We supply a large maker of radio-controlled cars and hobby robot kits. It needs a strong position servo for steering and robot joints: an actuator that turns a horn to the angle it is told and holds it there. The maker reopens the price every year, so the cost has to start low and have room to fall.

The servo drops through a plate cut-out of 41 × 20.5 mm, closed all round, with free space for the lead underneath. Four screws hold it on a 48.5 × 9.8 mm pattern about the cut-out's centre, through 4.5 mm rubber bushes slid in from the ends. The output axis stands 9.6 mm from that centre, toward the lead. Horns fit a 25-tooth spline, 5.9 mm across and 4 mm high, with an M3 screw. The receiver has three 0.64 mm square pins at 2.54 mm. It gives 4.8 to 8.4 V and pulses of 500 to 2,500 µs.

Our shop moulds, turns, mills, stamps and assembles. Regular suppliers offer castings, extrusions, sintered and metal-moulded parts, gear cutting, heat treatment, rubber, springs, circuit boards, motors and bearings.

| Need | Target |
|---|---|
| Stall torque, 8.4 V, short bursts | 3.92 N m (40 kg·cm) |
| Side load at stall, 20 mm horn | 196 N |
| Working torque, air at 30 °C | 1.3 N m |
| Speed, unloaded, 8.4 V | 500°/s |
| Travel | 270° |
| Free play at the horn | 1° at most |
| Height above / depth below the plate's top face | 20 / 30 mm at most |
| Mass | 85 g at most |
| Surroundings | −10 to 60 °C, dust and splashes; no sealing class claimed |
| Volume | 50,000 a year |
| Making cost | €15 at most |

# The design

## A motor for both speed and torque

The cut-out allows a body about 20 mm wide. With 1.4 mm walls and a thin bed of silicone, the motor can be 17 mm across. I choose a bought brushless motor, 17 × 18 mm, of 3,300 rpm per volt and 1.06 ohm. On 8.4 V it runs at 27,700 rpm, and it gives 9.55/3,300 = 2.89 mN m per amp.

The speed target is 83.3 rpm at the horn, so the reduction may be at most 27,720/83.3 = 333. With the current limited to 6.3 A the motor gives 18.2 mN m. At an assumed gear efficiency of 72%, 3.92 N m then needs at least 299 to 1. The ratio must lie between the two. A winding of 3,100 rpm per volt would lower the upper limit to 312. The 309 to 1 chosen below would then have 1% of speed to spare, and friction takes that with 0.07 A.

A brushed motor would need a simpler controller. But its winding turns, so its heat must cross an air gap before it reaches the case. In the brushless motor the winding stands still, next to the outside.

## Four reductions in a 20 mm width

Three equal stages would be about 6.8 to 1 each. A last pinion of 12 teeth at module 0.4 would then need an 81-tooth wheel, 32 mm across. Four stages fit: 9 to 51, 11 to 49, 10 to 35 and 12 to 42 teeth, or 309 to 1. The last wheel is 17.3 mm across.

Laid in a row, the four centre distances (9, 9, 9 and 10.8 mm) add up to 37.8 mm, before half a motor at one end and half a wheel at the other. So the train folds back on itself. Three compound gears share two fixed pins, and the motor stands directly under the outer pin. Motor and output are then 19.8 mm apart.

The price of folding is a turret on the gear deck. It holds the outer pin above the motor pinion and is open on one side, where the first wheel reaches in. The second wheel is a hat that turns round the turret.

## Teeth that match their load

At stall the last mesh carries 3.92/0.0084 = 467 N, and the first about 13 N. The last stage gets module 0.4, a 4.4 mm face and a 25° pressure angle for thicker roots. It runs in 420 stainless steel, hardened to 52 HRC, as do the third wheel and all three compound pinions. The second wheel is phosphor bronze, the first aluminium 7075 and the motor pinion brass. These need no hardening.

Each compound pinion's teeth run on, turned down, into a toothed hole in its wheel, so torque passes by form. The two soft wheels are pressed on. The hard third wheel slips on with retaining compound.

Play in the last mesh reaches the horn in full, so it gets the least: 0.035 mm at 8.4 mm radius, or 0.24°. The other three meshes add 0.18° after their reductions.

## Holding the shaft against a short horn

The output runs in two ball bearings 15.7 mm apart, with the mesh near the middle. The flank force of 515 N splits into 260 N above and 255 N below. The 196 N on the horn acts 6 mm above the upper bearing, and adds about 270 and 75 N. I use a 6 × 15 × 5 mm open bearing above and a 4 × 11 × 4 mm one below, rated 350 N standing. Makers rate the upper size differently, so the order asks for at least 540 N.

An upper bearing 13 mm across is rated 440 N, and would carry 1.2 times that. The larger one comes close to the middle pin. The bush there is therefore only 4.5 mm across, which leaves 1 mm of plastic between the two seats.

The compound gears run greased on bought needle rollers, 2 and 1.5 mm thick. Small ball bearings in each gear would cost more and take wall from the pinions. Brass bushes spread the load of the pins where they would dig into plastic. The outer pin's lower end is lightly loaded and sits in the turret itself.

## Heat out through the middle

The working torque takes about 1.3/(309 × 0.72 × 0.00289) = 2.0 A, which puts 4.3 W into a cold winding. A plastic body would hold that heat in. The middle of the case is therefore aluminium 6063, with the motor bedded in heat-conducting silicone in a round pocket, 0.1 mm clear all round.

A zinc casting would do the same job, but the roughly 12 g of aluminium would become 29 g and take the servo from 75 to 92 g, over the limit. A case milled wholly from aluminium loses on cost. The middle is a sawn extrusion with the pocket and screw channels already in its section. The top case, gear deck and bottom cover are moulded in PA6-GF30.

An extrusion has no floor, and the gear deck supplies one. It carries the motor, the position sensor and the lower seats of the train in one moulding. Eight small ribs in the top case's skirt take up the play round the deck, so that upper and lower seats line up.

## Knowing the angle, and driving the motor

A potentiometer with a 330° track covers the 270° of travel. It is screwed under the deck, and a tongue on the output gear turns it, so it reads the horn's own shaft. A magnetic sensor would not wear, but the cost aim decides for the potentiometer.

One board lies flat under the motor, 0.65 mm clear of its insulating cap. The motor's pins are soldered straight into it, and three thin wires rise in a slack loop to the potentiometer. The three-wire lead leaves through a rubber grommet just above the bottom cover.

## Into a closed cut-out, and keeping water out

The ears are part of the top case, 2.5 mm thick, with slots through which the rubber bushes enter. The lead end goes into the cut-out first, at a tilt. The grommet's outer flange therefore has no lip on top. The widest chord, from the case face just above that flange to the far lower edge, is about 40.4 mm.

Each case joint has a 0.8 mm cord gasket in a 0.6 mm gap. O-rings seal the four screws and the shaft. The screws, 2 × 30 mm, run from below through the whole case and form their threads in the top case, reaching 6 mm into it, with no inserts.

## What 50,000 a year pays for

Moulds for the three plastic pieces pay at this volume. So does metal injection moulding for the output gear: turned from bar, it would start as 51 g of steel for a piece of about 10 g. Its rim is then turned and hobbed, and its journals are ground.

## Building it from the deck outward

The deck takes its bush, lower bearing, outer pin and potentiometer. The first gear slides in from the side, under the turret's roof, and the middle pin drops through it. The motor comes up from below and is screwed on from above. The middle case follows from below.

The second gear, the output gear and the third gear then drop in from above, in that order, and are greased. The top case, with its bearing, bushes and ring already in, closes the train. Board, grommet, cover and screws come last, from below.

For service, the four screws free the top case, and those three gears lift out in reverse order.

## Check against the brief

- **Stall torque:** to be tested. The 6.3 A limit gives 4.1 N m. At 3.92 N m the motor needs 6.1 A. At 70 °C the winding then takes about 7.7 of the 8.4 V, which leaves 0.7 V for the controller. At about 97 °C the winding would need all 8.4 V, so the buyer must say whether a hot servo may fall short. A 4.8 V supply gives at most 2.9 N m cold and 2.4 N m at 70 °C. After 1 s the current falls to the plug's lasting 3 A.
- **Side load at stall:** met by calculation, with little to spare. In its worst direction the upper bearing sees about 260 + 270 = 530 N, against at least 540 N. The lower one sees about 255 + 75 = 330 N in its own, against 350 N. At the 6.3 A limit the upper one would see about 550 N, so that limit must be trimmed to the measured torque.
- **Working torque at 30 °C:** to be tested. In air hotter than about 35 °C the drive cuts back.
- **Speed:** 538°/s by calculation, before friction, which leaves about 0.5 A for it; to be tested.
- **Travel:** met, 270°. The controller sets it, and there is no hard stop.
- **Free play:** not yet met at the limit of tolerance. The meshes give 0.42°, and with the play on the pins I estimate 0.9°. But a seat 0.055 mm out of place adds up to 0.051 mm, or 0.35°, in the last mesh, which misses 1°. The seats' tolerance must be narrowed.
- **Height and depth:** met, 18.3 of 20 mm and 28.5 of 30 mm, if the bushes' flanges lift the ears by 1.7 mm at most.
- **Cut-out, screw pattern and plug:** met: body 40 × 20 mm, tilted chord 40.4 of 41 mm, holes 48.5 × 9.8 mm, sockets 2.54 mm apart. The tilt into a thick plate is to be tried; over about 3 mm it jams, so the buyer must name the thickness.
- **Spline:** met, with 25 teeth, 5.9 mm across, and an M3 thread. It starts level with the top of the boss, so all its 4 mm stand free. A shaft 0.3 mm shorter would leave only 3.7 mm.
- **Mass:** to be weighed; 75 g by estimate.
- **Surroundings:** to be tested.
- **Volume:** not shown yet. The chosen processes suit 50,000 a year, but machine and assembly hours have to be added up.
- **Cost:** not costed. Quotes and shop times must be summed against the €15 before release. The extruded middle, moulded ends, metal-moulded output gear, needle rollers and potentiometer serve it.

Two weak spots remain at stall. The flanks of the slow stages and the bronze roots are loaded past their endurance, so the gears have a finite life. The middle pin bends with an estimated 1,100 to 1,600 MPa, against a yield of about 2,000. A thicker pin would thin the first pinion's 0.4 mm wall further. Both stay open until the buyer names the number of stalls to survive and fatigue is worked out for it. If that fails, the slow stages and the bronze wheel need wider faces, and the first pinion more teeth round a thicker pin.

design.py (build123d, millimetres) builds the pieces and their assembly, and ends with product, the parts list, where each made piece names the folder of its shop programs. Its other words: bodies: what moves as one, the first standing still; joins: how the copies of a body hold; joints: a tree, each at 0 in the pose drawn; couples: gears, screws, belts and cables; cables: drawn only; order: each copy with the way it comes from, and how far; show: about six seconds of the product at work; in_place: wound, tied or threaded where it sits; yearly: how many are made in a year; spec: the ratings, loads, sizes and flows of such a product; drives: what moves each axis; tools: tool points with their payload; tolerances: datums, sizes and fits that matter, by piece. Part 1 of 2:

FILE: design.py
"""High torque digital servo: 40 kg-cm, 270 degrees, brushless, standard 40 x 20 case."""

import math
from collections import namedtuple

from build123d import *


# ---------------------------------------------------------------- case
BODY_L, BODY_W, BODY_R = 40, 20, 1.2
LOWER_JOINT, UPPER_JOINT = 2.8, 23.5  # ends of the middle case
GASKET_CORD, GASKET_GAP = 0.8, 0.6  # squeezed by 25%
STEP_L, STEP_W, STEP_R = BODY_L - 2 * GASKET_CORD, BODY_W - 2 * GASKET_CORD, BODY_R - GASKET_CORD
REBATE_L, REBATE_W, REBATE_R = 37.6, 17.6, 1.6  # milled into both ends of the middle case
SPIGOT_PLAY, SPIGOT_WALL = 0.25, 0.9
DECK_PLAY = 0.1  # of the deck in the top case's skirt
REGISTER_X, REGISTER_Y, REGISTER_R, REGISTER_GRIP = 15, 5.5, 0.4, 0.03  # eight ribs take up that play, and line up the seats of the gear train
SCREW_X, SCREW_Y = 17.3, 7.2  # case screws
SCREWS = [(sx * SCREW_X, sy * SCREW_Y) for sx in (-1, 1) for sy in (-1, 1)]
SCREW_D, SCREW_L, SCREW_THREAD, SCREW_HEAD_D, SCREW_HEAD_H = 2, 30, 8, 4.5, 1.1
SCREW_HOLE, SCREW_PILOT, SCREW_SEAT = 2.2, 1.7, 1.2
DRAFT, INNER_R = 1, 0.35  # of the mouldings
OVER = (180, 0, 0)

# ---------------------------------------------------------------- axes and gears
OUTPUT_X = 9.6
ROOT_FILLET = 0.25
Gear = namedtuple("Gear", "module teeth shift backlash topped angle", defaults=[0.01, 0, 20])  # backlash: off each tooth; topped: off the outside diameter
# 5.67 x 4.45 x 3.5 x 3.5 = 309 to 1. The fast stages have the most backlash, since it hardly reaches the horn
MOTOR_PINION, FIRST_WHEEL = Gear(0.3, 9, 0.4, topped=0.02), Gear(0.3, 51, -0.4, 0.06)
FIRST_PINION, SECOND_WHEEL = Gear(0.3, 11, 0.45, topped=0.02), Gear(0.3, 49, -0.45, 0.06)
SECOND_PINION, THIRD_WHEEL = Gear(0.4, 10, 0.45, topped=0.04), Gear(0.4, 35, -0.45, 0.045)
THIRD_PINION, OUTPUT_WHEEL = Gear(0.4, 12, 0.35, topped=0.02, angle=25), Gear(0.4, 42, -0.35, 0.025, 0.04, angle=25)  # the steeper flanks give thicker roots
MIDDLE_X = OUTPUT_X - OUTPUT_WHEEL.module * (OUTPUT_WHEEL.teeth + THIRD_PINION.teeth) / 2
OUTER_X = MIDDLE_X - SECOND_WHEEL.module * (SECOND_WHEEL.teeth + FIRST_PINION.teeth) / 2
MOTOR_X = MIDDLE_X - FIRST_WHEEL.module * (FIRST_WHEEL.teeth + MOTOR_PINION.teeth) / 2
TRAVEL = 270
SEAT_POSITION = 0.11  # the zone in which each seat of the train lies

Pin = namedtuple("Pin", "d length z")
MIDDLE_PIN, OUTER_PIN = Pin(2, 15.8, 23.5), Pin(1.5, 9.8, 28.2)  # needle rollers to DIN 5402
PIN_UNDER, PIN_END_PLAY = 0.01, 0.2  # a pin is so much under its seats
Bush = namedtuple("Bush", "pin seat length lead")  # seat: its cored hole
DECK_BUSH, MIDDLE_BUSH, OUTER_BUSH = Bush(MIDDLE_PIN, 6.5, 1.9, 0.15), Bush(MIDDLE_PIN, 4.5, 3.4, 0.3), Bush(OUTER_PIN, 4, 2, 0.3)  # they leave the gears 0.2 of end play
BUSH_KNURL, BUSH_WALL = 0.09, 1.4  # the knurl stands this much over the seat
EDGE, LEAD_IN = 0.15, 0.3  # broken edges and lead-ins of small turned pieces

# Each pinion's teeth run on, turned down to a stub, into the broached hole of its wheel, where they are tight by grip
Pinion = namedtuple("Pinion", "gear pin z face stub_d stub_l stub_below grip play")  # play: of the greased bore on its pin, before hardening and a pressed wheel close it
PINION_1 = Pinion(FIRST_PINION, MIDDLE_PIN, 25.45, 2.35, 3.6, 1.05, True, 0.03, 0.04)
PINION_2 = Pinion(SECOND_PINION, OUTER_PIN, 30.45, 2.9, 4.4, 2.7, True, 0.03, 0.03)  # its long bore and stub keep the hat upright
PINION_3 = Pinion(THIRD_PINION, MIDDLE_PIN, 28.9, 4.75, 5.2, 2.35, False, -0.04, 0.04)  # its wheel is hard too, so it slips on, and retaining compound fills the play
FIRST_WHEEL_T, SECOND_WHEEL_T, THIRD_WHEEL_T = 1, 1.7, 2.3
HAT_D, HAT_BORE, HAT_H, HAT_ROOF, HAT_CHAMFER = 10, 8, 6.3, 2.65, 0.6
MOTOR_PINION_Z, MOTOR_PINION_L = 25, 1.9

# Output gear, heights from the lower face of its wheel
OUTPUT_Z, OUTPUT_FACE, OUTPUT_TOP = 28.85, 4.4, 17.95
COLLAR_D, COLLAR_TOP, COLLAR_ROOT = 6.6, 7.25, 0.55
NECK_D, HOLLOW_D, HOLLOW_H = 5.4, 12, 1.5  # the neck passes the first wheel, down to the lower bearing
TONGUE_D, TONGUE_T, TONGUE_L = 3.6, 1.2, 2  # turns the potentiometer
SPLINE_TEETH, SPLINE_D, SPLINE_ROOT, SPLINE_L = 25, 5.9, 5.35, 4  # 25T servo spline, for standard horns
SPLINE_DRAFT, SPLINE_CHAMFER = 0.02, 0.3
HORN_THREAD, HORN_THREAD_L, HORN_DRILL, HORN_DRILL_L, HORN_SINK = 3, 6, 2.5, 7.5, 3.4  # M3 horn screw

# At stall the teeth and a 20 mm horn put up to 530 N on the upper bearing (696, bought to at least 540 N standing) and 330 N on the lower one (694, 350 N).
Bearing = namedtuple("Bearing", "bore d width z relief")  # relief: the diameter to which its seat's floor clears the inner ring
UPPER_BEARING, LOWER_BEARING = Bearing(6, 15, 5, 36.3, 12), Bearing(4, 11, 4, 21.1, 8.4)  # they leave the output 0.2 of end play
JOURNAL_PLAY, RELIEF_H = 0.01, 0.15  # both journals slide in
SEAT_PLAY, CRUSH, CRUSH_RIBS, CRUSH_RIB_R = 0.04, 0.09, 6, 0.5  # crush ribs hold the outer rings
SHOULDER_AT = LOWER_BEARING.z + LOWER_BEARING.width - OUTPUT_Z
TONGUE_AT = LOWER_BEARING.z - 0.1 - OUTPUT_Z
SHAFT_RING_CORD, GLAND_D, GLAND_H = 0.8, 7.36, 1.05  # squeezed by 14%; the face of the bearing's inner ring closes the gland

# ---------------------------------------------------------------- gear deck
DECK_T, DECK_SPIGOT = 1.7, 0.7
DECK_TOP, MOTOR_FACE = UPPER_JOINT + DECK_T, UPPER_JOINT - DECK_SPIGOT
TURRET_D, TURRET_LEG_TOP, TURRET_OPEN = 7.4, 29.6, 0.7
TURRET_CHAMBER_D, TURRET_BOSS_D, TURRET_ROOF, TURRET_TOP, TURRET_TAPER = 4.3, 4.2, 27.3, 30.4, 3
SPINE_W, DECK_RIB_W, CUP_D, CUP_FLOOR = 9.4, 1, 14, 1.1
SMALL_BOSS_D, GATE_AT, GATE_PAD_D = 3.6, (4.2, -3.6), 2

# ---------------------------------------------------------------- top case
EAR_SPAN, EAR_W, EAR_R = 55.8, 19.7, 2
EAR_Z, EAR_T = 28.5, 2.5
MOUNT_X, MOUNT_Y, MOUNT_D, MOUNT_SLOT, MOUNT_BLEND = 48.5, 9.8, 4.5, 2.4, 0.5  # standard servo bay
EJECTOR_D, EJECTOR_DEPTH = 3.4, 0.15  # a round sinking under each ear
EAR_RIB_END, EAR_RIB_W, EAR_RIB_H = 22.7, 1.3, 2.7
SHOULDER_Z, TIER_Z, PLATEAU_Z, BOSS_Z = 37.8, 39.2, 42.1, 42.8  # heights
SIDE_DRAFT, SHOULDER_R = 2, 0.4
TIER_W, TIER_END, TIER_END_R = 18, 19, 0.5
PLATEAU_W, RAMP_FOOT, RAMP_HEAD = 17.6, -18, -13.8  # leaves 1.3 of wall beside the upper bearing
BOSS_D, BOSS_EDGE, SHAFT_HOLE = 15.6, 0.3, 6.2
LABEL_X, LABEL_L, LABEL_W, LABEL_DEPTH, LABEL_SLOPE = -7.5, 10.4, 14.2, 0.3, 35
DIMPLE_X, DIMPLE_D, DIMPLE_RING_D, DIMPLE_EYE_D = -0.3, 3.2, 2.4, 1.3
ROOM_L, ROOM_W, ROOM_TOP, ROOM_DRAFT = 37.2, 17, 36.4, 0.5  # gear room
GEAR_ROOM_D, GEAR_ROOM_TOP = 17.7, 33.9
POCKET_FROM, POCKET_TO, POCKET_W, POCKET_TOP, POCKET_RIB, CROSS_RIB = -16, 4, 13, 40.5, 1, 1.6
SCREW_BOSS_D, PILOT_TOP = 4, 35.5

# ---------------------------------------------------------------- middle case, cover, grommet
CASE_WALL, MOTOR_BORE, MOTOR_BORE_STOCK, MOTOR_RING_WALL = 1.4, 17.2, 0.2, 1.3  # heat-conducting silicone beds the motor in its pocket
CHANNEL_D, CHANNEL_MOUTH, CHANNEL_BLOCK, SECTION_R = 2.4, 1.8, 5.6, 0.4
UPPER_REBATE, LOWER_REBATE = 0.9, 1.35
NOTCH_W, NOTCH_H = 5.8, 3.7
GROOVES, GROOVE_PITCH, GROOVE_W, GROOVE_DEPTH, GROOVE_FROM, GROOVE_RUN_OUT = 4, 2.4, 1.2, 0.3, 13.5, 6  # cooling grooves round both ends
GROOVE_Z = [5.8 + k * GROOVE_PITCH for k in range(GROOVES)]
COVER_FLOOR, COVER_SPIGOT, COVER_EDGE, COVER_BOSS_D, HEAD_ROOM_D = 1.4, 0.45, 0.7, 6.8, 4.9
SCREW_RING_CORD, RING_SEAT_D, RING_SEAT_H = 0.6, 3.4, 0.48
LEAD_Z, WIRE_D, WIRE_HOLE, WIRE_WEB = 4.9, 1.4, 1.25, 0.5
GROMMET_FLANGE_W, GROMMET_FLANGE_T, GROMMET_LIP, GROMMET_SQUEEZE = 7.2, 1, 1, 0.13  # the neck is 13% over its notch
NOSE_L, NOSE_W, NOSE_H = 4.6, 6, 3

# ---------------------------------------------------------------- motor, sensor, board
MOTOR_D, MOTOR_L, MOTOR_PILOT_D, MOTOR_PILOT_H, PILOT_PLAY = 17, 18, 6, 1, 0.03
MOTOR_CAP_D, MOTOR_CAP_H = 16.4, 1.5  # the insulating rear cap, which faces the board
MOTOR_SHAFT_D, MOTOR_END_D, MAGNET_D, MAGNET_L = 1.5, 1.2, 8, 12  # the shaft's stepped end leaves the pinion a wall
KNURL_RIDGES, KNURL_H, KNURL_L, MOTOR_END_GRIP = 12, 0.06, 1.3, 0.012  # the grip centres the pinion; the ridges bite half their height into it, and carry the torque
MOTOR_SCREW_Y, MOTOR_SCREW_D, MOTOR_SCREW_L, MOTOR_SCREW_HOLE, MOTOR_THREAD_L = 5.5, 1.6, 5, 1.8, 3.2
PHASE_X, PHASE_PITCH, PHASE_PIN_D, PHASE_PIN_L = -16, 2.54, 0.8, 2.4  # the longer phase pins guide the board onto the Hall pins
HALL_X, FINE_PITCH, HALL_PIN_D, HALL_PIN_L = -4, 1.27, 0.4, 2
POT_Z, POT_W, POT_H, POT_EAR_T, POT_PILOT_D, POT_PILOT_H = 17.3, 9.6, 4.5, 0.8, 5, 1.5
POT_SHAFT_D, POT_SCREW_X, POT_SCREW_D, POT_SCREW_L, POT_SCREW_PILOT = 3.5, 7.1, 1.7, 5, 1.35
POT_SLIT_W, POT_SLIT_L = TONGUE_T - 0.08, 4.4
POT_TAG_PITCH, POT_TAG_Y, POT_TAG_L, POT_WIRE_D = 2.5, -3.5, 2, 0.5
BOARD_L, BOARD_W, BOARD_T, BOARD_NOTCH_R = 37.2, 17.2, 0.8, 1.7
BOARD_TOP = LOWER_JOINT + LOWER_REBATE
BOARD_BAY_X, BOARD_BAY_W = 17.2, 8
LEAD_PAD_X, LEAD_PAD_PITCH, LEAD_HOLE = 12.4, 2.54, 1.1
POT_PAD_X, POT_PAD_Y, FINE_HOLE = 7.6, -6.2, 0.7
LOOP_AT, LOOP_HEADING, LOOP_PITCH = (11, 0), 55, 1.3  # slack of the sensor wires, which are soldered to the board before it is seated

# ---------------------------------------------------------------- plug and tie
PLUG_L, PLUG_W, PLUG_T, PLUG_PITCH, PLUG_KEY = 14.2, 7.8, 2.6, 2.54, 0.5  # JR plug, for 0.64 square pins
PLUG_AT, PLUG_HEADING, PLUG_TILT = (36.3, -9.6, 0), 67, 18
SOCKET_W, SOCKET_FROM, SOCKET_L, CRIMP_L, SOCKET_PIN = 1.7, 1, 5.5, 4.5, 0.7
WINDOW_X, WINDOW_L, WINDOW_W, LANCE_W = 4.7, 1.2, 1.4, 0.8
TIE_AT, TIE_HEADING, TIE_D, TIE_PITCH, TIE_HALF_W, TIE_HALF_H = (58.9, 22.8, 0), 57, 1.2, 1.3, 3.3, 2.9

# The lead, from the grommet to the plug: x, y, z of the red wire, then bearing and rise of the orange one beside it
LEAD = [
    (30, 0, 4.2, 90, 0), (36, -0.2, 1.1, 90, 0), (41.1, 0.9, 0.9, 115, 5), (46, 4.8, 1.5, 130, 25), (52.4, 10.1, 2.4, 138, 45),
    (56.6, 16.3, 3.1, 145, 68), (60.7, 21.7, 3.5, 145, 82), (66.6, 28.2, 2.8, 140, 78), (73.5, 36.4, 2.2, 140, 80),
    (79.2, 43.2, 2.2, 150, 85), (81.2, 48.3, 2.2, 0, 78), (79.3, 52, 2.2, 55, 78), (75.1, 52.8, 2.2, 105, 78),
    (70.1, 50, 2.2, 135, 78), (65.5, 43.6, 2.2, 155, 76), (62.6, 35.3, 2.4, 162, 74), (59.8, 28.4, 3, 155, 80),
    (57.1, 23.9, 3.5, 147, 86), (52.9, 18.7, 2.9, 135, 78), (46.2, 14.2, 2.2, 120, 60), (39.5, 10.8, 2, 120, 45),
    (35.2, 8, 2, 150, 45), (34.6, 5.2, 2.1, 135, 62), (37.4, 4.4, 2, 110, 50), (41.8, 7.7, 2.2, 130, 55),
    (47.7, 13.4, 2.8, 132, 55), (53.8, 18.7, 3.3, 138, 68), (58.3, 23.2, 3.5, 147, 82), (63.2, 30, 2.8, 148, 58),
    (68.8, 39.3, 1.9, 150, 45), (74, 47.3, 1.4, 150, 15), (76.4, 50.4, 5.6, 150, 0), (73.9, 46.4, 10, 148, 0),
    (70.4, 40.9, 9.8, 148, -10), (67.2, 35, 7.6, 148, -40), (63.5, 28.9, 5, 147, -72), (59.5, 22.4, 3.5, 147, -88),
    (53.2, 16, 4, 315, -75), (47.2, 10.2, 6, 320, -42), (43.4, 6, 6.4, 333, -10),
]


# ================================================================ helpers
def level(z, base=0):
    """The horizontal plane at height z, in a piece whose origin lies at height base."""
    return Plane.XY.offset(z - base)


def tip_d(gear):
    return gear.module * (gear.teeth + 2 + 2 * gear.shift) - gear.topped


def root_d(gear):
    return gear.module * (gear.teeth - 2.5 + 2 * gear.shift)


def half_tooth(gear, r, thinner):
    """Half the angle that an involute tooth spans at radius r, in degrees."""
    alpha, pitch_r = math.radians(gear.angle), gear.module * gear.teeth / 2
    beta = math.acos(min(1, pitch_r * math.cos(alpha) / r))
    thickness = gear.module * (math.pi / 2 + 2 * gear.shift * math.tan(alpha)) - gear.backlash - thinner
    return math.degrees(thickness / (2 * pitch_r) + math.tan(alpha) - alpha - math.tan(beta) + beta)


def polar(r, angle):
    return r * math.cos(math.radians(angle)), r * math.sin(math.radians(angle))


def teeth(gear, outside=None, thinner=0):
    """Outline of an involute gear with rounded roots, and a tooth on +x."""
    root, high, pitch = (root_d(gear) - min(thinner, 0)) / 2, (outside or tip_d(gear)) / 2, 360 / gear.teeth
    low = root + ROOT_FILLET * gear.module
    flank = [(r, half_tooth(gear, r, thinner)) for r in (low + (high - low) * k / 4 for k in range(5))]
    foot, top = flank[0][1], flank[-1][1]
    with BuildSketch(mode=Mode.PRIVATE) as outline:
        with BuildLine():
            for middle in (k * pitch for k in range(gear.teeth)):
                Spline([polar(r, middle - half) for r, half in flank])
                ThreePointArc(polar(high, middle - top), polar(high, middle), polar(high, middle + top))
                Spline([polar(r, middle + half) for r, half in flank[::-1]])
                ThreePointArc(polar(low, middle + foot), polar(root, middle + pitch / 2), polar(low, middle + pitch - foot))
        make_face()
    return outline.sketch


def stub_hole(pinion):
    """The toothed hole in a wheel that grips the stub of its pinion."""
    return teeth(pinion.gear, pinion.stub_d - pinion.grip, thinner=pinion.grip)


def stub_mouth(pinion):
    """The cone that leads a pinion's stub into its wheel, from z = 0 up."""
    return Solid.make_cone(root_d(pinion.gear) / 2 + LEAD_IN, root_d(pinion.gear) / 2 - EDGE, LEAD_IN + EDGE)


def seat_floor(pin):
    """The height to which a pin's bush is pressed into the top case."""
    return pin.z + pin.length + PIN_END_PLAY


def ring_section(bore, d, z0, z1, lead=EDGE):
    """Half section of a ring, chamfered at both mouths of its bore."""
    r = bore / 2
    return [(r + lead, z0), (d / 2, z0), (d / 2, z1), (r + lead, z1), (r, z1 - lead), (r, z0 + lead)]


def screw_places():
    return Locations(SCREWS)


def corner_cuts(radius):
    """Four round-cornered notches about the case screws, open to both outer faces."""
    with BuildSketch(mode=Mode.PRIVATE) as cuts:
        with GridLocations(2 * (SCREW_X + radius), 2 * (SCREW_Y + radius), 2, 2):
            RectangleRounded(4 * radius, 4 * radius, radius)
    return cuts.sketch


def corners(sketch):
    """The vertices of a sketch at which its outline has a kink."""
    ends = [(edge @ end, edge % end) for edge in sketch.edges() for end in (0, 1)]
    ways = lambda vertex: [way for point, way in ends if (point - Vector(vertex)).length < 1e-4]
    return sketch.vertices().filter_by(lambda vertex: abs(Vector.dot(*ways(vertex))) < 0.99)


def spigot(gap=0):
    """The rim that enters a rebate of the middle case, broken at the screws and, by gap, at the grommet."""
    length, width = REBATE_L - SPIGOT_PLAY, REBATE_W - SPIGOT_PLAY
    with BuildSketch(mode=Mode.PRIVATE) as rim:
        Rectangle(length, width)
        Rectangle(length - 2 * SPIGOT_WALL, width - 2 * SPIGOT_WALL, mode=Mode.SUBTRACT)
        with screw_places():
            Rectangle(SCREW_BOSS_D - 0.8, SCREW_BOSS_D - 0.8, mode=Mode.SUBTRACT)
        if gap:
            with Locations((length / 2, 0)):
                Rectangle(4 * SPIGOT_WALL, gap, mode=Mode.SUBTRACT)
    return rim.sketch


# ================================================================ case
def make_top_case():
    """Origin: the middle of the shoulder that bears on the deck."""
    base, skirt = DECK_TOP, UPPER_JOINT + GASKET_GAP
    ear_top = EAR_Z + EAR_T
    with BuildPart() as case:
        with BuildSketch(level(EAR_Z, base)) as waist:
            RectangleRounded(BODY_L, BODY_W, BODY_R)
        extrude(amount=SHOULDER_Z - EAR_Z, taper=SIDE_DRAFT)
        fillet(case.edges().group_by(Axis.Z)[-1], SHOULDER_R)
        extrude(waist.sketch, amount=skirt - EAR_Z)

        # mounting ears, each with two open holes and a rib
        with BuildSketch(level(EAR_Z, base)) as ears:
            RectangleRounded(EAR_SPAN, EAR_W, EAR_R)
            Rectangle(BODY_L - 2 * BODY_R, BODY_W, mode=Mode.SUBTRACT)
            with GridLocations(MOUNT_X, MOUNT_Y, 2, 2):
                Circle(MOUNT_D / 2, mode=Mode.SUBTRACT)
            with GridLocations(EAR_SPAN, MOUNT_Y, 2, 2):
                Rectangle(EAR_SPAN - MOUNT_X, MOUNT_SLOT, mode=Mode.SUBTRACT)
            fillet(corners(ears.sketch_local).filter_by(lambda vertex: MOUNT_X < 2 * abs(vertex.X) < EAR_SPAN - EAR_R), MOUNT_BLEND)
        extrude(amount=EAR_T)
        with BuildSketch(level(EAR_Z, base)):
            with GridLocations(MOUNT_X, 0, 2, 1):
                Circle(EJECTOR_D / 2)
        extrude(amount=EJECTOR_DEPTH, mode=Mode.SUBTRACT)
        with BuildSketch(Plane.XZ):
            root = BODY_L / 2 - 0.6
            Polygon((-EAR_RIB_END, ear_top - base), (EAR_RIB_END, ear_top - base), (root, ear_top + EAR_RIB_H - base), (-root, ear_top + EAR_RIB_H - base), align=None)
        extrude(amount=EAR_RIB_W / 2, both=True)

        # tier, plateau and ramp over the gears
        with BuildPart() as crown:
            for z, width in ((SHOULDER_Z, TIER_W), (TIER_Z, PLATEAU_W)):
                with BuildSketch(level(z, base)):
                    Rectangle(2 * TIER_END, width)
            loft()
            with BuildSketch(level(TIER_Z, base)):
                with Locations(((OUTPUT_X - TIER_END) / 2, 0)):
                    Rectangle(OUTPUT_X + TIER_END, PLATEAU_W)
                with Locations((OUTPUT_X, 0)):
                    Circle(PLATEAU_W / 2)
            extrude(amount=PLATEAU_Z - TIER_Z)
            with BuildSketch(Plane.XZ):
                with BuildLine():
                    nose = TIER_END - TIER_END_R
                    Polyline((nose, TIER_Z - base), (nose, PLATEAU_Z - base), (RAMP_HEAD, PLATEAU_Z - base), (RAMP_FOOT, SHOULDER_Z - base),
                             (TIER_END, SHOULDER_Z - base), (TIER_END, TIER_Z - TIER_END_R - base))
                    RadiusArc((TIER_END, TIER_Z - TIER_END_R - base), (nose, TIER_Z - base), -TIER_END_R)
                make_face()
            extrude(amount=BODY_W, both=True, mode=Mode.INTERSECT)
        with BuildSketch(level(PLATEAU_Z, base)):
            with Locations((OUTPUT_X, 0)):
                Circle(BOSS_D / 2)
        extrude(amount=BOSS_Z - PLATEAU_Z, taper=SIDE_DRAFT)
        fillet(case.edges().group_by(Axis.Z)[-1], BOSS_EDGE)

        # label recess and the ringed dimple beside it
        with BuildSketch(level(PLATEAU_Z, base)):
            with Locations((LABEL_X, 0)):
                Rectangle(LABEL_L, LABEL_W)
            with Locations((DIMPLE_X, 0)):
                Circle(DIMPLE_D / 2)
        extrude(amount=-LABEL_DEPTH, taper=LABEL_SLOPE, mode=Mode.SUBTRACT)
        with BuildSketch(level(PLATEAU_Z - LABEL_DEPTH, base)):
            with Locations((DIMPLE_X, 0)):
                Circle(DIMPLE_RING_D / 2)
        extrude(amount=LABEL_DEPTH, taper=LABEL_SLOPE)
        with BuildSketch(level(PLATEAU_Z, base)):
            with Locations((DIMPLE_X, 0)):
                Circle(DIMPLE_EYE_D / 2)
        extrude(amount=-LABEL_DEPTH, taper=LABEL_SLOPE, mode=Mode.SUBTRACT)

        # ribbed rebate for the deck, then the gear room and the pockets in its ceiling
        with BuildSketch(level(skirt, base)):
            RectangleRounded(STEP_L, STEP_W, STEP_R)
            out = 2 * (REGISTER_R - REGISTER_GRIP) - DECK_PLAY
            for length, width in ((2 * REGISTER_X, STEP_W + out), (STEP_L + out, 2 * REGISTER_Y)):
                with GridLocations(length, width, 2, 2):
                    Circle(REGISTER_R, mode=Mode.SUBTRACT)
        extrude(amount=base - skirt, mode=Mode.SUBTRACT)
        with BuildSketch():
            Rectangle(ROOM_L, ROOM_W)
        extrude(amount=ROOM_TOP - base, taper=ROOM_DRAFT, mode=Mode.SUBTRACT)
        with BuildSketch(level(ROOM_TOP, base)):
            add(corner_cuts(SCREW_BOSS_D / 2))
            Rectangle(ROOM_L + 0.4, ROOM_W + 0.4, mode=Mode.INTERSECT)
        extrude(amount=base - ROOM_TOP, taper=ROOM_DRAFT)
        with BuildSketch():
            with Locations((OUTPUT_X, 0)):
                Circle(GEAR_ROOM_D / 2)
        extrude(amount=GEAR_ROOM_TOP - base, taper=ROOM_DRAFT, mode=Mode.SUBTRACT)
        add(ceiling_pockets(), mode=Mode.SUBTRACT)

        # seats of the bushes, the bearing and the shaft ring; pilots of the case screws
        for x, seated in ((MIDDLE_X, MIDDLE_BUSH), (OUTER_X, OUTER_BUSH)):
            with Locations((x, 0, ROOM_TOP - base)):
                add(mouthed_hole(seated.seat, seat_floor(seated.pin) - ROOM_TOP), mode=Mode.SUBTRACT)
        floor = UPPER_BEARING.z + UPPER_BEARING.width
        with Locations((OUTPUT_X, 0, ROOM_TOP - base)):
            add(bearing_seat(UPPER_BEARING, floor - ROOM_TOP), mode=Mode.SUBTRACT)
        with Locations((OUTPUT_X, 0, floor + RELIEF_H - base)):
            add(mouthed_hole(GLAND_D, GLAND_H - RELIEF_H, 0.2), mode=Mode.SUBTRACT)
            add(mouthed_hole(SHAFT_HOLE, BOSS_Z - floor), mode=Mode.SUBTRACT)
        with screw_places():
            add(mouthed_hole(SCREW_PILOT, PILOT_TOP - base, 0.2, ROOM_DRAFT), mode=Mode.SUBTRACT)
    return case.part


def mouthed_hole(d, depth, lead=0.3, draft=0):
    """A cored hole that runs up from z = 0, with a lead-in at its mouth."""
    with BuildPart(mode=Mode.PRIVATE) as hole:
        with BuildSketch(Plane.XZ):
            Polygon((0, 0), (d / 2 + lead, 0), (d / 2, lead), (d / 2 - depth * math.tan(math.radians(draft)), depth), (0, depth), align=None)
        revolve(axis=Axis.Z)
    return hole.part


def bearing_seat(bearing, depth):
    """A cored seat that runs up from z = 0, with crush ribs, and a floor that only the outer ring touches."""
    with BuildPart(mode=Mode.PRIVATE) as seat:
        add(mouthed_hole(bearing.d + SEAT_PLAY, depth))
        with BuildSketch(level(depth)):
            with PolarLocations((bearing.d - CRUSH) / 2 + CRUSH_RIB_R, CRUSH_RIBS):
                Circle(CRUSH_RIB_R)
        extrude(amount=0.5 - depth, mode=Mode.SUBTRACT)
        with BuildSketch(level(depth)):
            Circle(bearing.relief / 2)
        extrude(amount=RELIEF_H)
    return seat.part


def ceiling_pockets():
    """They core out the top case's roof round its seats, and follow the ramp. A cross rib takes the side force of the middle pin to both walls."""
    base = DECK_TOP
    with BuildPart(mode=Mode.PRIVATE) as pockets:
        with BuildSketch(level(ROOM_TOP, base)) as plan:
            with Locations(((POCKET_FROM + POCKET_TO) / 2, 0)):
                Rectangle(POCKET_TO - POCKET_FROM, POCKET_W)
            Rectangle(BODY_L, POCKET_RIB, mode=Mode.SUBTRACT)
            with Locations((MIDDLE_X, 0)):
                Rectangle(CROSS_RIB, BODY_W, mode=Mode.SUBTRACT)
            for x, seat in ((OUTPUT_X, UPPER_BEARING.d), (MIDDLE_X, MIDDLE_BUSH.seat), (OUTER_X, OUTER_BUSH.seat)):
                with Locations((x, 0)):
                    Circle(seat / 2 + BUSH_WALL, mode=Mode.SUBTRACT)
            fillet(corners(plan.sketch_local), 0.4)
        extrude(amount=POCKET_TOP - ROOM_TOP)
        with BuildSketch(Plane.XZ):
            knee = RAMP_HEAD + 0.4
            fall = (knee - RAMP_FOOT) * (PLATEAU_Z - SHOULDER_Z) / (RAMP_HEAD - RAMP_FOOT)
            Polygon((knee, POCKET_TOP - base), (RAMP_FOOT, POCKET_TOP - base), (RAMP_FOOT, POCKET_TOP - fall - base), align=None)
        extrude(amount=BODY_W, both=True, mode=Mode.SUBTRACT)
    return pockets.part


def turret_chamber():
    """The tapered room for the motor pinion, from the deck's underside to the turret's roof; flats face the window, where the mould shuts off."""
    with BuildPart(mode=Mode.PRIVATE) as chamber:
        with BuildSketch(level(TURRET_ROOF, UPPER_JOINT)):
            with Locations((OUTER_X, 0)):
                RegularPolygon(TURRET_CHAMBER_D / 2, 8, major_radius=False, rotation=22.5)
                Rectangle(TURRET_D, TURRET_D, align=(Align.MAX, Align.CENTER), mode=Mode.SUBTRACT)
                Circle(TURRET_CHAMBER_D / 2)
        extrude(amount=UPPER_JOINT - TURRET_ROOF, taper=-TURRET_TAPER)
    return chamber.part


def make_gear_deck():
    """Origin: the middle of the face that lies on the middle case."""
    base = UPPER_JOINT
    with BuildPart() as deck:
        with BuildSketch():
            RectangleRounded(STEP_L - DECK_PLAY, STEP_W - DECK_PLAY, STEP_R)
        extrude(amount=DECK_T)
        chamfer(deck.edges().group_by(Axis.Z)[-1], LEAD_IN)

        # underside: spigot, ribs, and a spine that joins the seats of motor, bush and bearing
        with BuildSketch():
            add(spigot())
            with Locations(((MOTOR_X + OUTPUT_X) / 2, 0)):
                SlotCenterToCenter(OUTPUT_X - MOTOR_X, SPINE_W)
            with Locations((MOTOR_X, 0)):
                SlotCenterToCenter(2 * MOTOR_SCREW_Y, SMALL_BOSS_D, rotation=90)
            with Locations((MOTOR_X, 0), (MIDDLE_X, 0), (OUTPUT_X, 0)):
                Rectangle(DECK_RIB_W, REBATE_W - SPIGOT_WALL)
            Rectangle(REBATE_L - SPIGOT_WALL, DECK_RIB_W)
        extrude(amount=-DECK_SPIGOT)

        # cup of the lower bearing; under it the potentiometer's seat and bosses, and a pad for the gate
        with BuildSketch():
            with Locations((OUTPUT_X, 0)):
                Circle(CUP_D / 2)
        extrude(amount=LOWER_BEARING.z - CUP_FLOOR - base, taper=DRAFT)
        with BuildSketch():
            with Locations((OUTPUT_X, 0)):
                Circle(POT_PILOT_D / 2 + BUSH_WALL)
                with GridLocations(2 * POT_SCREW_X, 0, 2, 1):
                    Circle(SMALL_BOSS_D / 2)
                Rectangle(2 * POT_SCREW_X, 2 * DECK_RIB_W)
            with Locations(GATE_AT):
                Circle(GATE_PAD_D / 2)
        extrude(amount=POT_Z - base, taper=ROOM_DRAFT)

        # turret: a half-round leg carries the boss of the outer pin over the motor pinion
        with BuildSketch(level(DECK_TOP, base)):
            with Locations((OUTER_X, 0)):
                Circle(TURRET_D / 2)
                with Locations((TURRET_OPEN + TURRET_D / 2, 0)):
                    Rectangle(TURRET_D, TURRET_D, mode=Mode.SUBTRACT)
        extrude(amount=TURRET_LEG_TOP - DECK_TOP, taper=DRAFT)
        with BuildSketch(level(TURRET_ROOF, base)):
            with Locations((OUTER_X, 0)):
                Circle(TURRET_BOSS_D / 2)
        extrude(amount=TURRET_TOP - TURRET_ROOF, taper=DRAFT)
        add(turret_chamber(), mode=Mode.SUBTRACT)

        # holes
        with Locations((MOTOR_X, 0, MOTOR_FACE - base)):
            add(mouthed_hole(MOTOR_PILOT_D + PILOT_PLAY, MOTOR_PILOT_H), mode=Mode.SUBTRACT)
        with Locations((OUTPUT_X, 0, POT_Z - base)):
            add(mouthed_hole(POT_PILOT_D + 0.06, LOWER_BEARING.z - POT_Z), mode=Mode.SUBTRACT)
            with GridLocations(2 * POT_SCREW_X, 0, 2, 1):
                add(mouthed_hole(POT_SCREW_PILOT, POT_SCREW_L, 0.2), mode=Mode.SUBTRACT)
        with BuildSketch(level(MOTOR_FACE, base)):
            with screw_places():
                Circle(SCREW_HOLE / 2)
            with Locations((MOTOR_X, MOTOR_SCREW_Y), (MOTOR_X, -MOTOR_SCREW_Y)):
                Circle(MOTOR_SCREW_HOLE / 2)
        extrude(amount=DECK_TOP - MOTOR_FACE, mode=Mode.SUBTRACT)
        with Locations(Location((OUTPUT_X, 0, DECK_T), OVER)):
            add(bearing_seat(LOWER_BEARING, DECK_TOP - LOWER_BEARING.z), mode=Mode.SUBTRACT)
        with Locations(Location((MIDDLE_X, 0, DECK_T), OVER)):
            add(mouthed_hole(DECK_BUSH.seat, DECK_TOP - MIDDLE_PIN.z, EDGE), mode=Mode.SUBTRACT)
        with Locations(Location((OUTER_X, 0, TURRET_TOP - base), OVER)):
            add(mouthed_hole(OUTER_PIN.d, TURRET_TOP - OUTER_PIN.z), mode=Mode.SUBTRACT)
    return deck.part


def case_section():
    """The extrusion: a round motor pocket, a bay for sensor and capacitor, and four open screw channels."""
    with BuildSketch(mode=Mode.PRIVATE) as voids:
        Rectangle(BODY_L - 2 * CASE_WALL, BODY_W - 2 * CASE_WALL)
        with Locations((MOTOR_X - BODY_L / 2, 0)):
            Rectangle(BODY_L, BODY_W, mode=Mode.SUBTRACT)
        with Locations((MOTOR_X, 0)):
            Circle(MOTOR_BORE / 2 + MOTOR_RING_WALL, mode=Mode.SUBTRACT)
        fillet(voids.vertices().filter_by(lambda v: v.X < 0), 2 * SECTION_R)
        chamfer(voids.vertices().group_by(Axis.X)[-1], CHANNEL_BLOCK)
        with Locations((MOTOR_X, 0)):
            Circle(MOTOR_BORE / 2 - MOTOR_BORE_STOCK)
        for x, y in SCREWS:
            with Locations(Location((x, y), math.degrees(math.atan2(-y / SCREW_Y, -x / SCREW_X)))):
                Circle(CHANNEL_D / 2)
                Rectangle(2 * CHANNEL_D, CHANNEL_MOUTH, align=(Align.MIN, Align.CENTER))
        fillet(corners(voids.sketch_local), SECTION_R)
    with BuildSketch(mode=Mode.PRIVATE) as section:
        RectangleRounded(BODY_L, BODY_W, BODY_R)
        add(voids.sketch, mode=Mode.SUBTRACT)
    return section.sketch


def make_middle_case():
    """Origin: the middle of the lower end."""
    height = UPPER_JOINT - LOWER_JOINT
    with BuildPart() as case:
        extrude(case_section(), amount=height)
        with BuildSketch():
            with Locations((MOTOR_X, 0)):
                Circle(MOTOR_BORE / 2)
        extrude(amount=height, mode=Mode.SUBTRACT)
        for z, depth in ((0, LOWER_REBATE), (height, -UPPER_REBATE)):
            with BuildSketch(level(z)):
                RectangleRounded(REBATE_L, REBATE_W, REBATE_R)
            extrude(amount=depth, mode=Mode.SUBTRACT)
        with BuildSketch():
            with Locations((BODY_L / 2, 0)):
                Rectangle(4 * CASE_WALL, NOTCH_W)
        extrude(amount=NOTCH_H, mode=Mode.SUBTRACT)

        # cooling grooves round both ends, which run out on the sides
        with BuildSketch(*[level(z) for z in GROOVE_Z]):
            Rectangle(2 * BODY_L, 2 * BODY_W)
            RectangleRounded(BODY_L - 2 * GROOVE_DEPTH, BODY_W - 2 * GROOVE_DEPTH, BODY_R - GROOVE_DEPTH, mode=Mode.SUBTRACT)
            Rectangle(2 * GROOVE_FROM, 2 * BODY_W, mode=Mode.SUBTRACT)
            with GridLocations(2 * GROOVE_FROM, BODY_W + 2 * (GROOVE_RUN_OUT - GROOVE_DEPTH), 2, 2):
                Circle(GROOVE_RUN_OUT)
        extrude(amount=GROOVE_W, mode=Mode.SUBTRACT)
    return case.part


def make_bottom_cover():
    """Origin: the middle of the underside."""
    rim = LOWER_JOINT - GASKET_GAP
    with BuildPart() as cover:
        with BuildSketch(level(rim)):
            RectangleRounded(BODY_L, BODY_W, BODY_R)
        extrude(amount=-rim, taper=DRAFT)
        fillet(cover.edges().group_by(Axis.Z)[0], COVER_EDGE)
        with BuildSketch(level(rim)):
            RectangleRounded(STEP_L, STEP_W, STEP_R)
        extrude(amount=GASKET_GAP)
        with BuildSketch(level(LOWER_JOINT)):
            add(spigot(GROMMET_FLANGE_W + 0.2))
        extrude(amount=COVER_SPIGOT)

        # tray for the parts under the board
        with BuildSketch(level(LOWER_JOINT)) as tray:
            Rectangle(REBATE_L - SPIGOT_PLAY - 2 * SPIGOT_WALL, REBATE_W - SPIGOT_PLAY - 2 * SPIGOT_WALL)
            add(corner_cuts(COVER_BOSS_D / 2), mode=Mode.SUBTRACT)
            fillet(corners(tray.sketch_local), 0.4)
        extrude(amount=COVER_FLOOR - LOWER_JOINT, mode=Mode.SUBTRACT)
        fillet(cover.edges().filter_by_position(Axis.Z, COVER_FLOOR - 0.01, COVER_FLOOR + 0.01), INNER_R)

        # corner notches for the screw heads, with seats for their rings
        extrude(corner_cuts(HEAD_ROOM_D / 2), amount=SCREW_SEAT, mode=Mode.SUBTRACT)
        with BuildSketch():
            with screw_places():
                Circle(RING_SEAT_D / 2)
        extrude(amount=SCREW_SEAT + RING_SEAT_H, mode=Mode.SUBTRACT)
        with BuildSketch():
            with screw_places():
                Circle(SCREW_HOLE / 2)
        extrude(amount=LOWER_JOINT, mode=Mode.SUBTRACT)
    return cover.part


def make_case_gasket():
    """A round cord, moulded as a frame and drawn at its free size."""
    with BuildPart() as gasket:
        with BuildSketch(mode=Mode.PRIVATE) as middle:
            RectangleRounded(BODY_L - GASKET_CORD, BODY_W - GASKET_CORD, BODY_R - GASKET_CORD / 2)
        path = middle.sketch.wire()
        with BuildSketch(Plane(path @ 0, z_dir=path % 0)):
            Circle(GASKET_CORD / 2)
        sweep(path=path)
    return gasket.part


def lead_passage():
    """Three lobes that squeeze the wires by a tenth, and a slit for the web between them."""
    with BuildSketch(mode=Mode.PRIVATE) as passage:
        with GridLocations(WIRE_D, 0, 3, 1):
            Circle(WIRE_HOLE / 2)
        Rectangle(2 * WIRE_D, WIRE_WEB)
    return passage.sketch


def make_grommet():
    """Drawn at its free size. Origin: where the lead passes the outer face of the case."""
    below, above = LOWER_JOINT - LEAD_Z, LOWER_JOINT + NOTCH_H - LEAD_Z
    with BuildPart() as grommet:
        for x0, x1, width, top in ((-CASE_WALL - GROMMET_FLANGE_T, -CASE_WALL, GROMMET_FLANGE_W, above + GROMMET_LIP),
                                   (-CASE_WALL, 0, NOTCH_W * (1 + GROMMET_SQUEEZE), above + NOTCH_H * GROMMET_SQUEEZE),
                                   (0, GROMMET_FLANGE_T, GROMMET_FLANGE_W, above)):  # no lip on top, so that the servo tilts into a bay of 41
            with BuildSketch(Plane.YZ.offset(x0)):
                with Locations((0, (top + below) / 2)):
                    RectangleRounded(width, top - below, 0.2)
            extrude(amount=x1 - x0)
        with BuildSketch(Plane.YZ.offset(GROMMET_FLANGE_T)):
            RectangleRounded(NOSE_W, NOSE_H, 0.8)
        extrude(amount=NOSE_L, taper=DRAFT)
        with BuildSketch(Plane.YZ):
            add(lead_passage())
        extrude(amount=GROMMET_FLANGE_T + NOSE_L, both=True, mode=Mode.SUBTRACT)
    return grommet.part


# ================================================================ gear train
def running_bore(pinion):
    return round(pinion.pin.d - PIN_UNDER + pinion.play, 3)


def pinion_section(pinion):
    """Half section of a pinion's blank, from its lower face; the teeth are chamfered where they slide into mesh."""
    bore, tip, stub = running_bore(pinion) / 2, tip_d(pinion.gear) / 2, pinion.stub_d / 2
    length = pinion.face + pinion.stub_l
    points = [(bore, EDGE), (bore + EDGE, 0), (tip - LEAD_IN, 0), (tip, LEAD_IN), (tip, pinion.face), (stub, pinion.face),
              (stub, length - EDGE), (stub - EDGE, length), (bore + EDGE, length), (bore, length - EDGE)]
    return [(r, length - z) for r, z in points[::-1]] if pinion.stub_below else points


def compound_pinion(pinion):
    with BuildPart() as part:
        with BuildSketch(Plane.XZ):
            Polygon(*pinion_section(pinion), align=None)
        revolve(axis=Axis.Z)
        extrude(teeth(pinion.gear, tip_d(pinion.gear) + 0.02), amount=pinion.face + pinion.stub_l, mode=Mode.INTERSECT)
    return part.part


def make_first_pinion():
    return compound_pinion(PINION_1)


def make_second_pinion():
    return compound_pinion(PINION_2)


def make_third_pinion():
    return compound_pinion(PINION_3)


def flat_wheel(gear, thickness, pinion):
    with BuildPart() as wheel:
        extrude(teeth(gear), amount=thickness)
        extrude(stub_hole(pinion), amount=thickness, mode=Mode.SUBTRACT)
        with Locations(Location((0, 0, thickness), OVER) if pinion.stub_below else Location()):
            add(stub_mouth(pinion), mode=Mode.SUBTRACT)
    return wheel.part


def make_first_wheel():
    return flat_wheel(FIRST_WHEEL, FIRST_WHEEL_T, PINION_1)


def make_third_wheel():
    return flat_wheel(THIRD_WHEEL, THIRD_WHEEL_T, PINION_3)


def make_second_wheel():
    """A hat over the deck's turret, with the teeth on its brim."""
    with BuildPart() as wheel:
        extrude(teeth(SECOND_WHEEL), amount=SECOND_WHEEL_T)
        with BuildSketch():
            Circle(HAT_D / 2)
        extrude(amount=HAT_H)
        chamfer(wheel.edges().group_by(Axis.Z)[-1], HAT_CHAMFER)
        with BuildSketch():
            Circle(HAT_BORE / 2)
        extrude(amount=HAT_H - HAT_ROOF, mode=Mode.SUBTRACT)
        extrude(stub_hole(PINION_2), amount=HAT_H, mode=Mode.SUBTRACT)
        with Locations(Location((0, 0, HAT_H), OVER)):
            add(stub_mouth(PINION_2), mode=Mode.SUBTRACT)
    return wheel.part


def make_motor_pinion():
    bore, tip, length = MOTOR_END_D / 2, tip_d(MOTOR_PINION) / 2, MOTOR_PINION_L
    with BuildPart() as pinion:
        with BuildSketch(Plane.XZ):
            Polygon((bore, 0), (tip, 0), (tip, length - LEAD_IN), (tip - LEAD_IN, length), (bore, length), align=None)
        revolve(axis=Axis.Z)
        extrude(teeth(MOTOR_PINION, 2 * tip + 0.02), amount=length, mode=Mode.INTERSECT)
    return pinion.part


def journal_d(bearing):
    return bearing.bore - JOURNAL_PLAY


def make_output_gear():
    """Wheel, shaft, spline and tongue in one piece. Origin: the middle of the wheel's lower face."""
    top, spline_foot = OUTPUT_TOP, OUTPUT_TOP - SPLINE_L
    upper, lower, neck, hollow = journal_d(UPPER_BEARING) / 2, journal_d(LOWER_BEARING) / 2, NECK_D / 2, HOLLOW_D / 2
    with BuildPart() as gear:
        for z, less in ((spline_foot, 0), (top, SPLINE_DRAFT)):
            with BuildSketch(level(z)):
                pitch = 360 / SPLINE_TEETH
                tooth = ((SPLINE_ROOT, -0.38), (SPLINE_D, -0.12), (SPLINE_D, 0.12), (SPLINE_ROOT, 0.38))
                Polygon(*[polar(d / 2 - less, (k + part) * pitch) for k in range(SPLINE_TEETH) for d, part in tooth], align=None)
        loft(ruled=True)
        with BuildSketch(Plane.XZ):
            Polygon((0, spline_foot), (upper, spline_foot), (upper, top - SPLINE_CHAMFER), (upper - SPLINE_CHAMFER, top), (0, top), align=None)
        revolve(axis=Axis.Z, mode=Mode.INTERSECT)

        # the wheel, hollowed from below, and the shaft through it
        extrude(teeth(OUTPUT_WHEEL), amount=OUTPUT_FACE)
        with BuildSketch(Plane.XZ) as section:
            Polygon((neck + 0.04, 0), (hollow, 0), (hollow - 0.1, HOLLOW_H), (neck + 0.06, HOLLOW_H), align=None)
            fillet(section.vertices().group_by(Axis.Y)[-1], COLLAR_ROOT)
        revolve(axis=Axis.Z, mode=Mode.SUBTRACT)
        with BuildSketch(Plane.XZ) as section:
            Polygon((0, OUTPUT_FACE), (hollow, OUTPUT_FACE - 1), (hollow, OUTPUT_FACE), (COLLAR_D / 2, OUTPUT_FACE), (COLLAR_D / 2 - 0.02, COLLAR_TOP), (upper, COLLAR_TOP),
                    (upper, spline_foot - 0.3), (upper - 0.03, spline_foot), (0, spline_foot), align=None)
            fillet(section.vertices().sort_by_distance((COLLAR_D / 2, OUTPUT_FACE, 0))[0], COLLAR_ROOT)
            Polygon((0, 0), (0, TONGUE_AT), (lower - EDGE, TONGUE_AT), (lower, TONGUE_AT + LEAD_IN), (lower, SHOULDER_AT), (neck, SHOULDER_AT), (neck + 0.04, 0), align=None)
        revolve(axis=Axis.Z)

        # the tongue, with a wedge that finds the potentiometer's fork
        with BuildSketch(level(TONGUE_AT)):
            Circle(TONGUE_D / 2)
            Rectangle(TONGUE_D, TONGUE_T, mode=Mode.INTERSECT)
        extrude(amount=-TONGUE_L)
        chamfer(gear.edges().group_by(Axis.Z)[0].filter_by(GeomType.LINE), LEAD_IN)

        # from above: the thread for the horn screw
        point = HORN_DRILL / 2 / math.tan(math.radians(70))
        with BuildSketch(Plane.XZ):
            Polygon((0, top), (0, top - HORN_DRILL_L - point), (HORN_DRILL / 2, top - HORN_DRILL_L), (HORN_DRILL / 2, top - HORN_THREAD_L),
                    (HORN_THREAD / 2, top - HORN_THREAD_L), (HORN_THREAD / 2, top - (HORN_SINK - HORN_THREAD) / 2), (HORN_SINK / 2, top), align=None)
        revolve(axis=Axis.Z, mode=Mode.SUBTRACT)
    return gear.part


def bush(sizes):
    with BuildPart() as part:  # knurled all round, and drawn plain at the knurl's crest
        with BuildSketch(Plane.XZ) as section:
            Polygon(*ring_section(sizes.pin.d, sizes.seat + BUSH_KNURL, 0, sizes.length, sizes.lead), align=None)
            chamfer(section.vertices().group_by(Axis.X)[-1], EDGE)
        revolve(axis=Axis.Z)
    return part.part


def make_deck_bush():
    return bush(DECK_BUSH)


def make_middle_bush():
    return bush(MIDDLE_BUSH)


def make_outer_bush():
    return bush(OUTER_BUSH)

# ================================================================ board
def board_outline():
    with BuildSketch(mode=Mode.PRIVATE) as outline:
        Rectangle(BOARD_L, BOARD_W)
        add(corner_cuts(BOARD_NOTCH_R), mode=Mode.SUBTRACT)
        with Locations((BOARD_L / 2, 0)):
            RectangleRounded(BOARD_L - 2 * BOARD_BAY_X, BOARD_BAY_W, 1, mode=Mode.SUBTRACT)
    return outline.sketch


def row(count, pitch):
    return [(k - (count - 1) / 2) * pitch for k in range(count)]


def make_control_board():
    """The bare board; it is fitted with its parts side down, so its y is the servo's -y."""
    with BuildPart() as board:
        with BuildSketch():
            add(board_outline())
            with Locations([(PHASE_X, y) for y in row(3, PHASE_PITCH)] + [(LEAD_PAD_X, y) for y in row(3, LEAD_PAD_PITCH)]):
                Circle(LEAD_HOLE / 2, mode=Mode.SUBTRACT)
            with Locations([(HALL_X, y) for y in row(5, FINE_PITCH)] + [(POT_PAD_X + x, -POT_PAD_Y) for x in row(3, FINE_PITCH)]):
                Circle(FINE_HOLE / 2, mode=Mode.SUBTRACT)
        extrude(amount=BOARD_T)
    return board.part


# ================================================================ bought pieces
def make_motor_stator():
    """Origin: the middle of the mounting face."""
    with BuildPart() as motor:
        with BuildSketch():
            Circle(MOTOR_D / 2)
        extrude(amount=MOTOR_CAP_H - MOTOR_L)
        chamfer(motor.edges().filter_by(GeomType.CIRCLE), 0.2)
        with BuildSketch(level(-MOTOR_L)):
            Circle(MOTOR_CAP_D / 2)
        extrude(amount=MOTOR_CAP_H)
        with BuildSketch():
            Circle(MOTOR_PILOT_D / 2)
        extrude(amount=MOTOR_PILOT_H - 0.1)
        for x, places, d, length in ((PHASE_X, row(3, PHASE_PITCH), PHASE_PIN_D, PHASE_PIN_L), (HALL_X, row(5, FINE_PITCH), HALL_PIN_D, HALL_PIN_L)):
            with BuildSketch(level(-MOTOR_L)):
                with Locations([(x - MOTOR_X, y) for y in places]):
                    Circle(d / 2)
            extrude(amount=-length)
            chamfer(motor.edges(Select.LAST).group_by(Axis.Z)[0], 0.35 * d)
        with BuildSketch():
            with Locations((0, MOTOR_SCREW_Y), (0, -MOTOR_SCREW_Y)):
                Circle(MOTOR_SCREW_D / 2)
        extrude(amount=-MOTOR_THREAD_L, mode=Mode.SUBTRACT)
        with Locations((0, 0, -MOTOR_L / 2)):
            Cylinder(MAGNET_D / 2 + 0.25, MAGNET_L + 0.2, mode=Mode.SUBTRACT)
        with BuildSketch(level(-MOTOR_L)):  # the shaft's bore runs on through the rear cap, for the anvil of the pinion press
            Circle(MOTOR_SHAFT_D / 2 + 0.01)
        extrude(amount=MOTOR_L + MOTOR_PILOT_H, mode=Mode.SUBTRACT)
    return motor.part


def make_motor_rotor():
    shoulder = MOTOR_PINION_Z - MOTOR_FACE
    with BuildPart() as rotor:
        with BuildSketch(level(0.7 - MOTOR_L)):
            Circle(MOTOR_SHAFT_D / 2)
        extrude(amount=MOTOR_L - 0.7 + shoulder)
        with BuildSketch(level(shoulder)):
            Circle((MOTOR_END_D + MOTOR_END_GRIP) / 2)
        extrude(amount=MOTOR_PINION_L)
        chamfer(rotor.edges().group_by(Axis.Z)[-1], 0.3, 0.15)
        with BuildSketch(level(shoulder)):
            Polygon(*[polar((MOTOR_END_D + (-1) ** k * KNURL_H) / 2, 180 * k / KNURL_RIDGES) for k in range(2 * KNURL_RIDGES)], align=None)
        extrude(amount=KNURL_L)
        with Locations((0, 0, -MOTOR_L / 2)):
            Cylinder(MAGNET_D / 2, MAGNET_L)
    return rotor.part


def make_potentiometer_body():
    """Origin: the middle of the mounting face."""
    with BuildPart() as body:
        with BuildSketch():
            RectangleRounded(POT_W, POT_W, 0.8)
        extrude(amount=-POT_H)
        with BuildSketch():
            SlotCenterToCenter(2 * POT_SCREW_X, SMALL_BOSS_D - 0.2)
            with GridLocations(2 * POT_SCREW_X, 0, 2, 1):
                Circle(POT_SCREW_D / 2 + 0.1, mode=Mode.SUBTRACT)
        extrude(amount=-POT_EAR_T)
        with BuildSketch():
            Circle(POT_PILOT_D / 2)
        extrude(amount=POT_PILOT_H)
        with BuildSketch(level(-POT_H)):
            with Locations([(x, POT_TAG_Y) for x in row(3, POT_TAG_PITCH)]):
                Rectangle(1, 0.3)
        extrude(amount=-POT_TAG_L)
        with Locations((0, 0, -POT_H / 2)):
            Cylinder(POT_W / 2 - 1, 1.6, mode=Mode.SUBTRACT)
        with BuildSketch(level(-POT_H / 2)):
            Circle(POT_SHAFT_D / 2 + 0.02)
        extrude(amount=POT_H, mode=Mode.SUBTRACT)
    return body.part


def make_potentiometer_shaft():
    top, half = OUTPUT_Z + TONGUE_AT - 0.3 - POT_Z, POT_SLIT_W / 2
    with BuildPart() as shaft:
        with BuildSketch(level(-POT_H / 2)):
            Circle(POT_SHAFT_D / 2)
        extrude(amount=top + POT_H / 2)
        with BuildSketch(Plane.YZ):  # the fork, drawn at its free size, springs onto the output gear's tongue
            side = [(half, top - POT_SLIT_L), (half, top - 2 * LEAD_IN), (half + LEAD_IN, top)]
            Polygon(*side, *[(-y, z) for y, z in side[::-1]], align=None)
        extrude(amount=POT_SHAFT_D, both=True, mode=Mode.SUBTRACT)
        with Locations((0, 0, -POT_H / 2)):
            Cylinder(POT_W / 2 - 1.2, 1.5)  # wiper disc
    return shaft.part


def bearing_ring(bearing, outer):
    """One ring of a ball bearing."""
    inside, outside, width = bearing.bore / 2, bearing.d / 2, bearing.width
    race = (outside - inside) * 0.28
    with BuildPart() as ring:
        with BuildSketch(Plane.XZ):
            if outer:
                Polygon((outside - race, 0), (outside - 0.1, 0), (outside, 0.1), (outside, width - 0.1), (outside - 0.1, width), (outside - race, width),
                        (outside - race, width - 0.5), (inside + race + 0.02, width - 0.5), (inside + race + 0.02, 0.5), (outside - race, 0.5), align=None)
            else:
                Polygon(*ring_section(bearing.bore, bearing.bore + 2 * race, 0, width, 0.1), align=None)
        revolve(axis=Axis.Z)
    return ring.part


def make_bearing_inner_ring():
    return bearing_ring(UPPER_BEARING, False)


def make_bearing_outer_ring():
    return bearing_ring(UPPER_BEARING, True)


def make_lower_bearing_inner_ring():
    return bearing_ring(LOWER_BEARING, False)


def make_lower_bearing_outer_ring():
    return bearing_ring(LOWER_BEARING, True)


def needle(pin):
    with BuildPart() as part:
        with BuildSketch(Plane.XZ):
            r = (pin.d - PIN_UNDER) / 2
            Polygon((0, 0), (r - EDGE, 0), (r, LEAD_IN), (r, pin.length - LEAD_IN), (r - EDGE, pin.length), (0, pin.length), align=None)
        revolve(axis=Axis.Z)
    return part.part


def make_middle_pin():
    return needle(MIDDLE_PIN)


def make_outer_pin():
    return needle(OUTER_PIN)


def pan_screw(d, length, head_d, head_h, point):
    """A cross-recessed pan head screw. Origin: under the head, with the shank toward -z."""
    with BuildPart() as screw:
        with BuildSketch(Plane.XZ) as section:
            Polygon((0, -length), (0.3 * d, -length), (d / 2, point - length), (d / 2, 0), (head_d / 2, 0), (head_d / 2, head_h), (0, head_h), align=None)
            fillet(section.vertices().group_by(Axis.Y)[-1].sort_by(Axis.X)[-1], 0.55 * head_h)
        revolve(axis=Axis.Z)
        for turn in (0, 90):
            with BuildSketch(Plane.XZ.rotated((0, 0, turn))):
                Polygon((-0.27 * head_d, head_h), (-0.08 * head_d, 0.25 * head_h), (0.08 * head_d, 0.25 * head_h), (0.27 * head_d, head_h), align=None)
            extrude(amount=0.06 * head_d, both=True, mode=Mode.SUBTRACT)
    return screw.part


def make_case_screw():
    return pan_screw(SCREW_D, SCREW_L, SCREW_HEAD_D, SCREW_HEAD_H, 0.5)


def make_motor_screw():
    return pan_screw(MOTOR_SCREW_D, MOTOR_SCREW_L, 3.2, 1.3, 0.2)


def make_sensor_screw():
    return pan_screw(POT_SCREW_D, POT_SCREW_L, 3.2, 1.4, 1.2)


def o_ring(bore, cord):
    with BuildPart() as ring:
        Torus((bore + cord) / 2, cord / 2)
    return ring.part


def make_screw_ring():
    return o_ring(SCREW_D, SCREW_RING_CORD)


def make_shaft_ring():
    return o_ring(UPPER_BEARING.bore, SHAFT_RING_CORD)


def make_plug_housing():
    """Origin: the middle of the lower front edge; x runs to the wires."""
    with BuildPart() as plug:
        with BuildSketch(Plane.YZ) as section:
            with Locations((0, PLUG_T / 2)):
                Rectangle(PLUG_W, PLUG_T)
            chamfer(section.vertices().group_by(Axis.Y)[0], PLUG_KEY)  # the bevels key it in a receiver
        extrude(amount=PLUG_L)
        chamfer(plug.edges().group_by(Axis.X)[0], 0.2)
        for width, start in ((SOCKET_W + 0.04, SOCKET_FROM), (SOCKET_PIN + 0.2, 0)):
            with BuildSketch(Plane.YZ.offset(start)):
                with Locations([(y, PLUG_T / 2) for y in row(3, PLUG_PITCH)]):
                    Rectangle(width, width)
            extrude(amount=PLUG_L, mode=Mode.SUBTRACT)
        with BuildSketch(level(PLUG_T)):
            with Locations([(WINDOW_X, y) for y in row(3, PLUG_PITCH)]):
                Rectangle(WINDOW_L, WINDOW_W, align=(Align.MIN, Align.CENTER))
                Rectangle(WINDOW_L, LANCE_W, align=(Align.MAX, Align.CENTER))
        extrude(amount=-PLUG_T / 2, mode=Mode.SUBTRACT)
    return plug.part


def make_plug_contact():
    """A box socket with its latching lance and crimp barrel, along x."""
    with BuildPart() as contact:  # folded from strip, and drawn with a solid barrel
        with BuildSketch(Plane.YZ):
            Rectangle(SOCKET_W, SOCKET_W)
            Rectangle(SOCKET_PIN, SOCKET_PIN, mode=Mode.SUBTRACT)
        extrude(amount=SOCKET_L)
        with BuildSketch(Plane.YZ.offset(SOCKET_L)):
            Circle(SOCKET_W / 2 - 0.05)
        extrude(amount=CRIMP_L)
        with BuildSketch(level(SOCKET_W / 2)):
            with Locations((WINDOW_X - SOCKET_FROM, 0)):
                Rectangle(2 * WINDOW_L - 0.1, LANCE_W - 0.1)
        extrude(amount=0.25)
    return contact.part


def make_twist_tie():
    """Two turns round the hank, which runs along x, and two loose ends."""
    middle = TIE_HALF_H + TIE_D / 2
    turns = [(TIE_PITCH * (k / 8 - 1), -TIE_HALF_W * math.cos(k * math.pi / 4), middle + TIE_HALF_H * math.sin(k * math.pi / 4)) for k in range(15)]
    first_end = [(-16.8, -3.9, 0.7), (-12.5, -3.7, 0.7), (-8.5, -3.6, 0.7), (-4.6, -3.7, 0.8), (-2.2, -3.8, 1.5)]
    last_end = [(1, -3.2, 1), (0.2, -4.9, 1.4), (-2.6, -5.2, 1.2), (-7, -6.4, 0.7), (-12, -6.5, 0.7), (-15.8, -8, 0.7)]
    with BuildPart() as tie:
        with BuildLine() as path:
            wire = Spline(first_end + turns + last_end)
        with BuildSketch(Plane(wire @ 0, z_dir=wire % 0)):
            Circle(TIE_D / 2)
        sweep(path=path.line)
    return tie.part
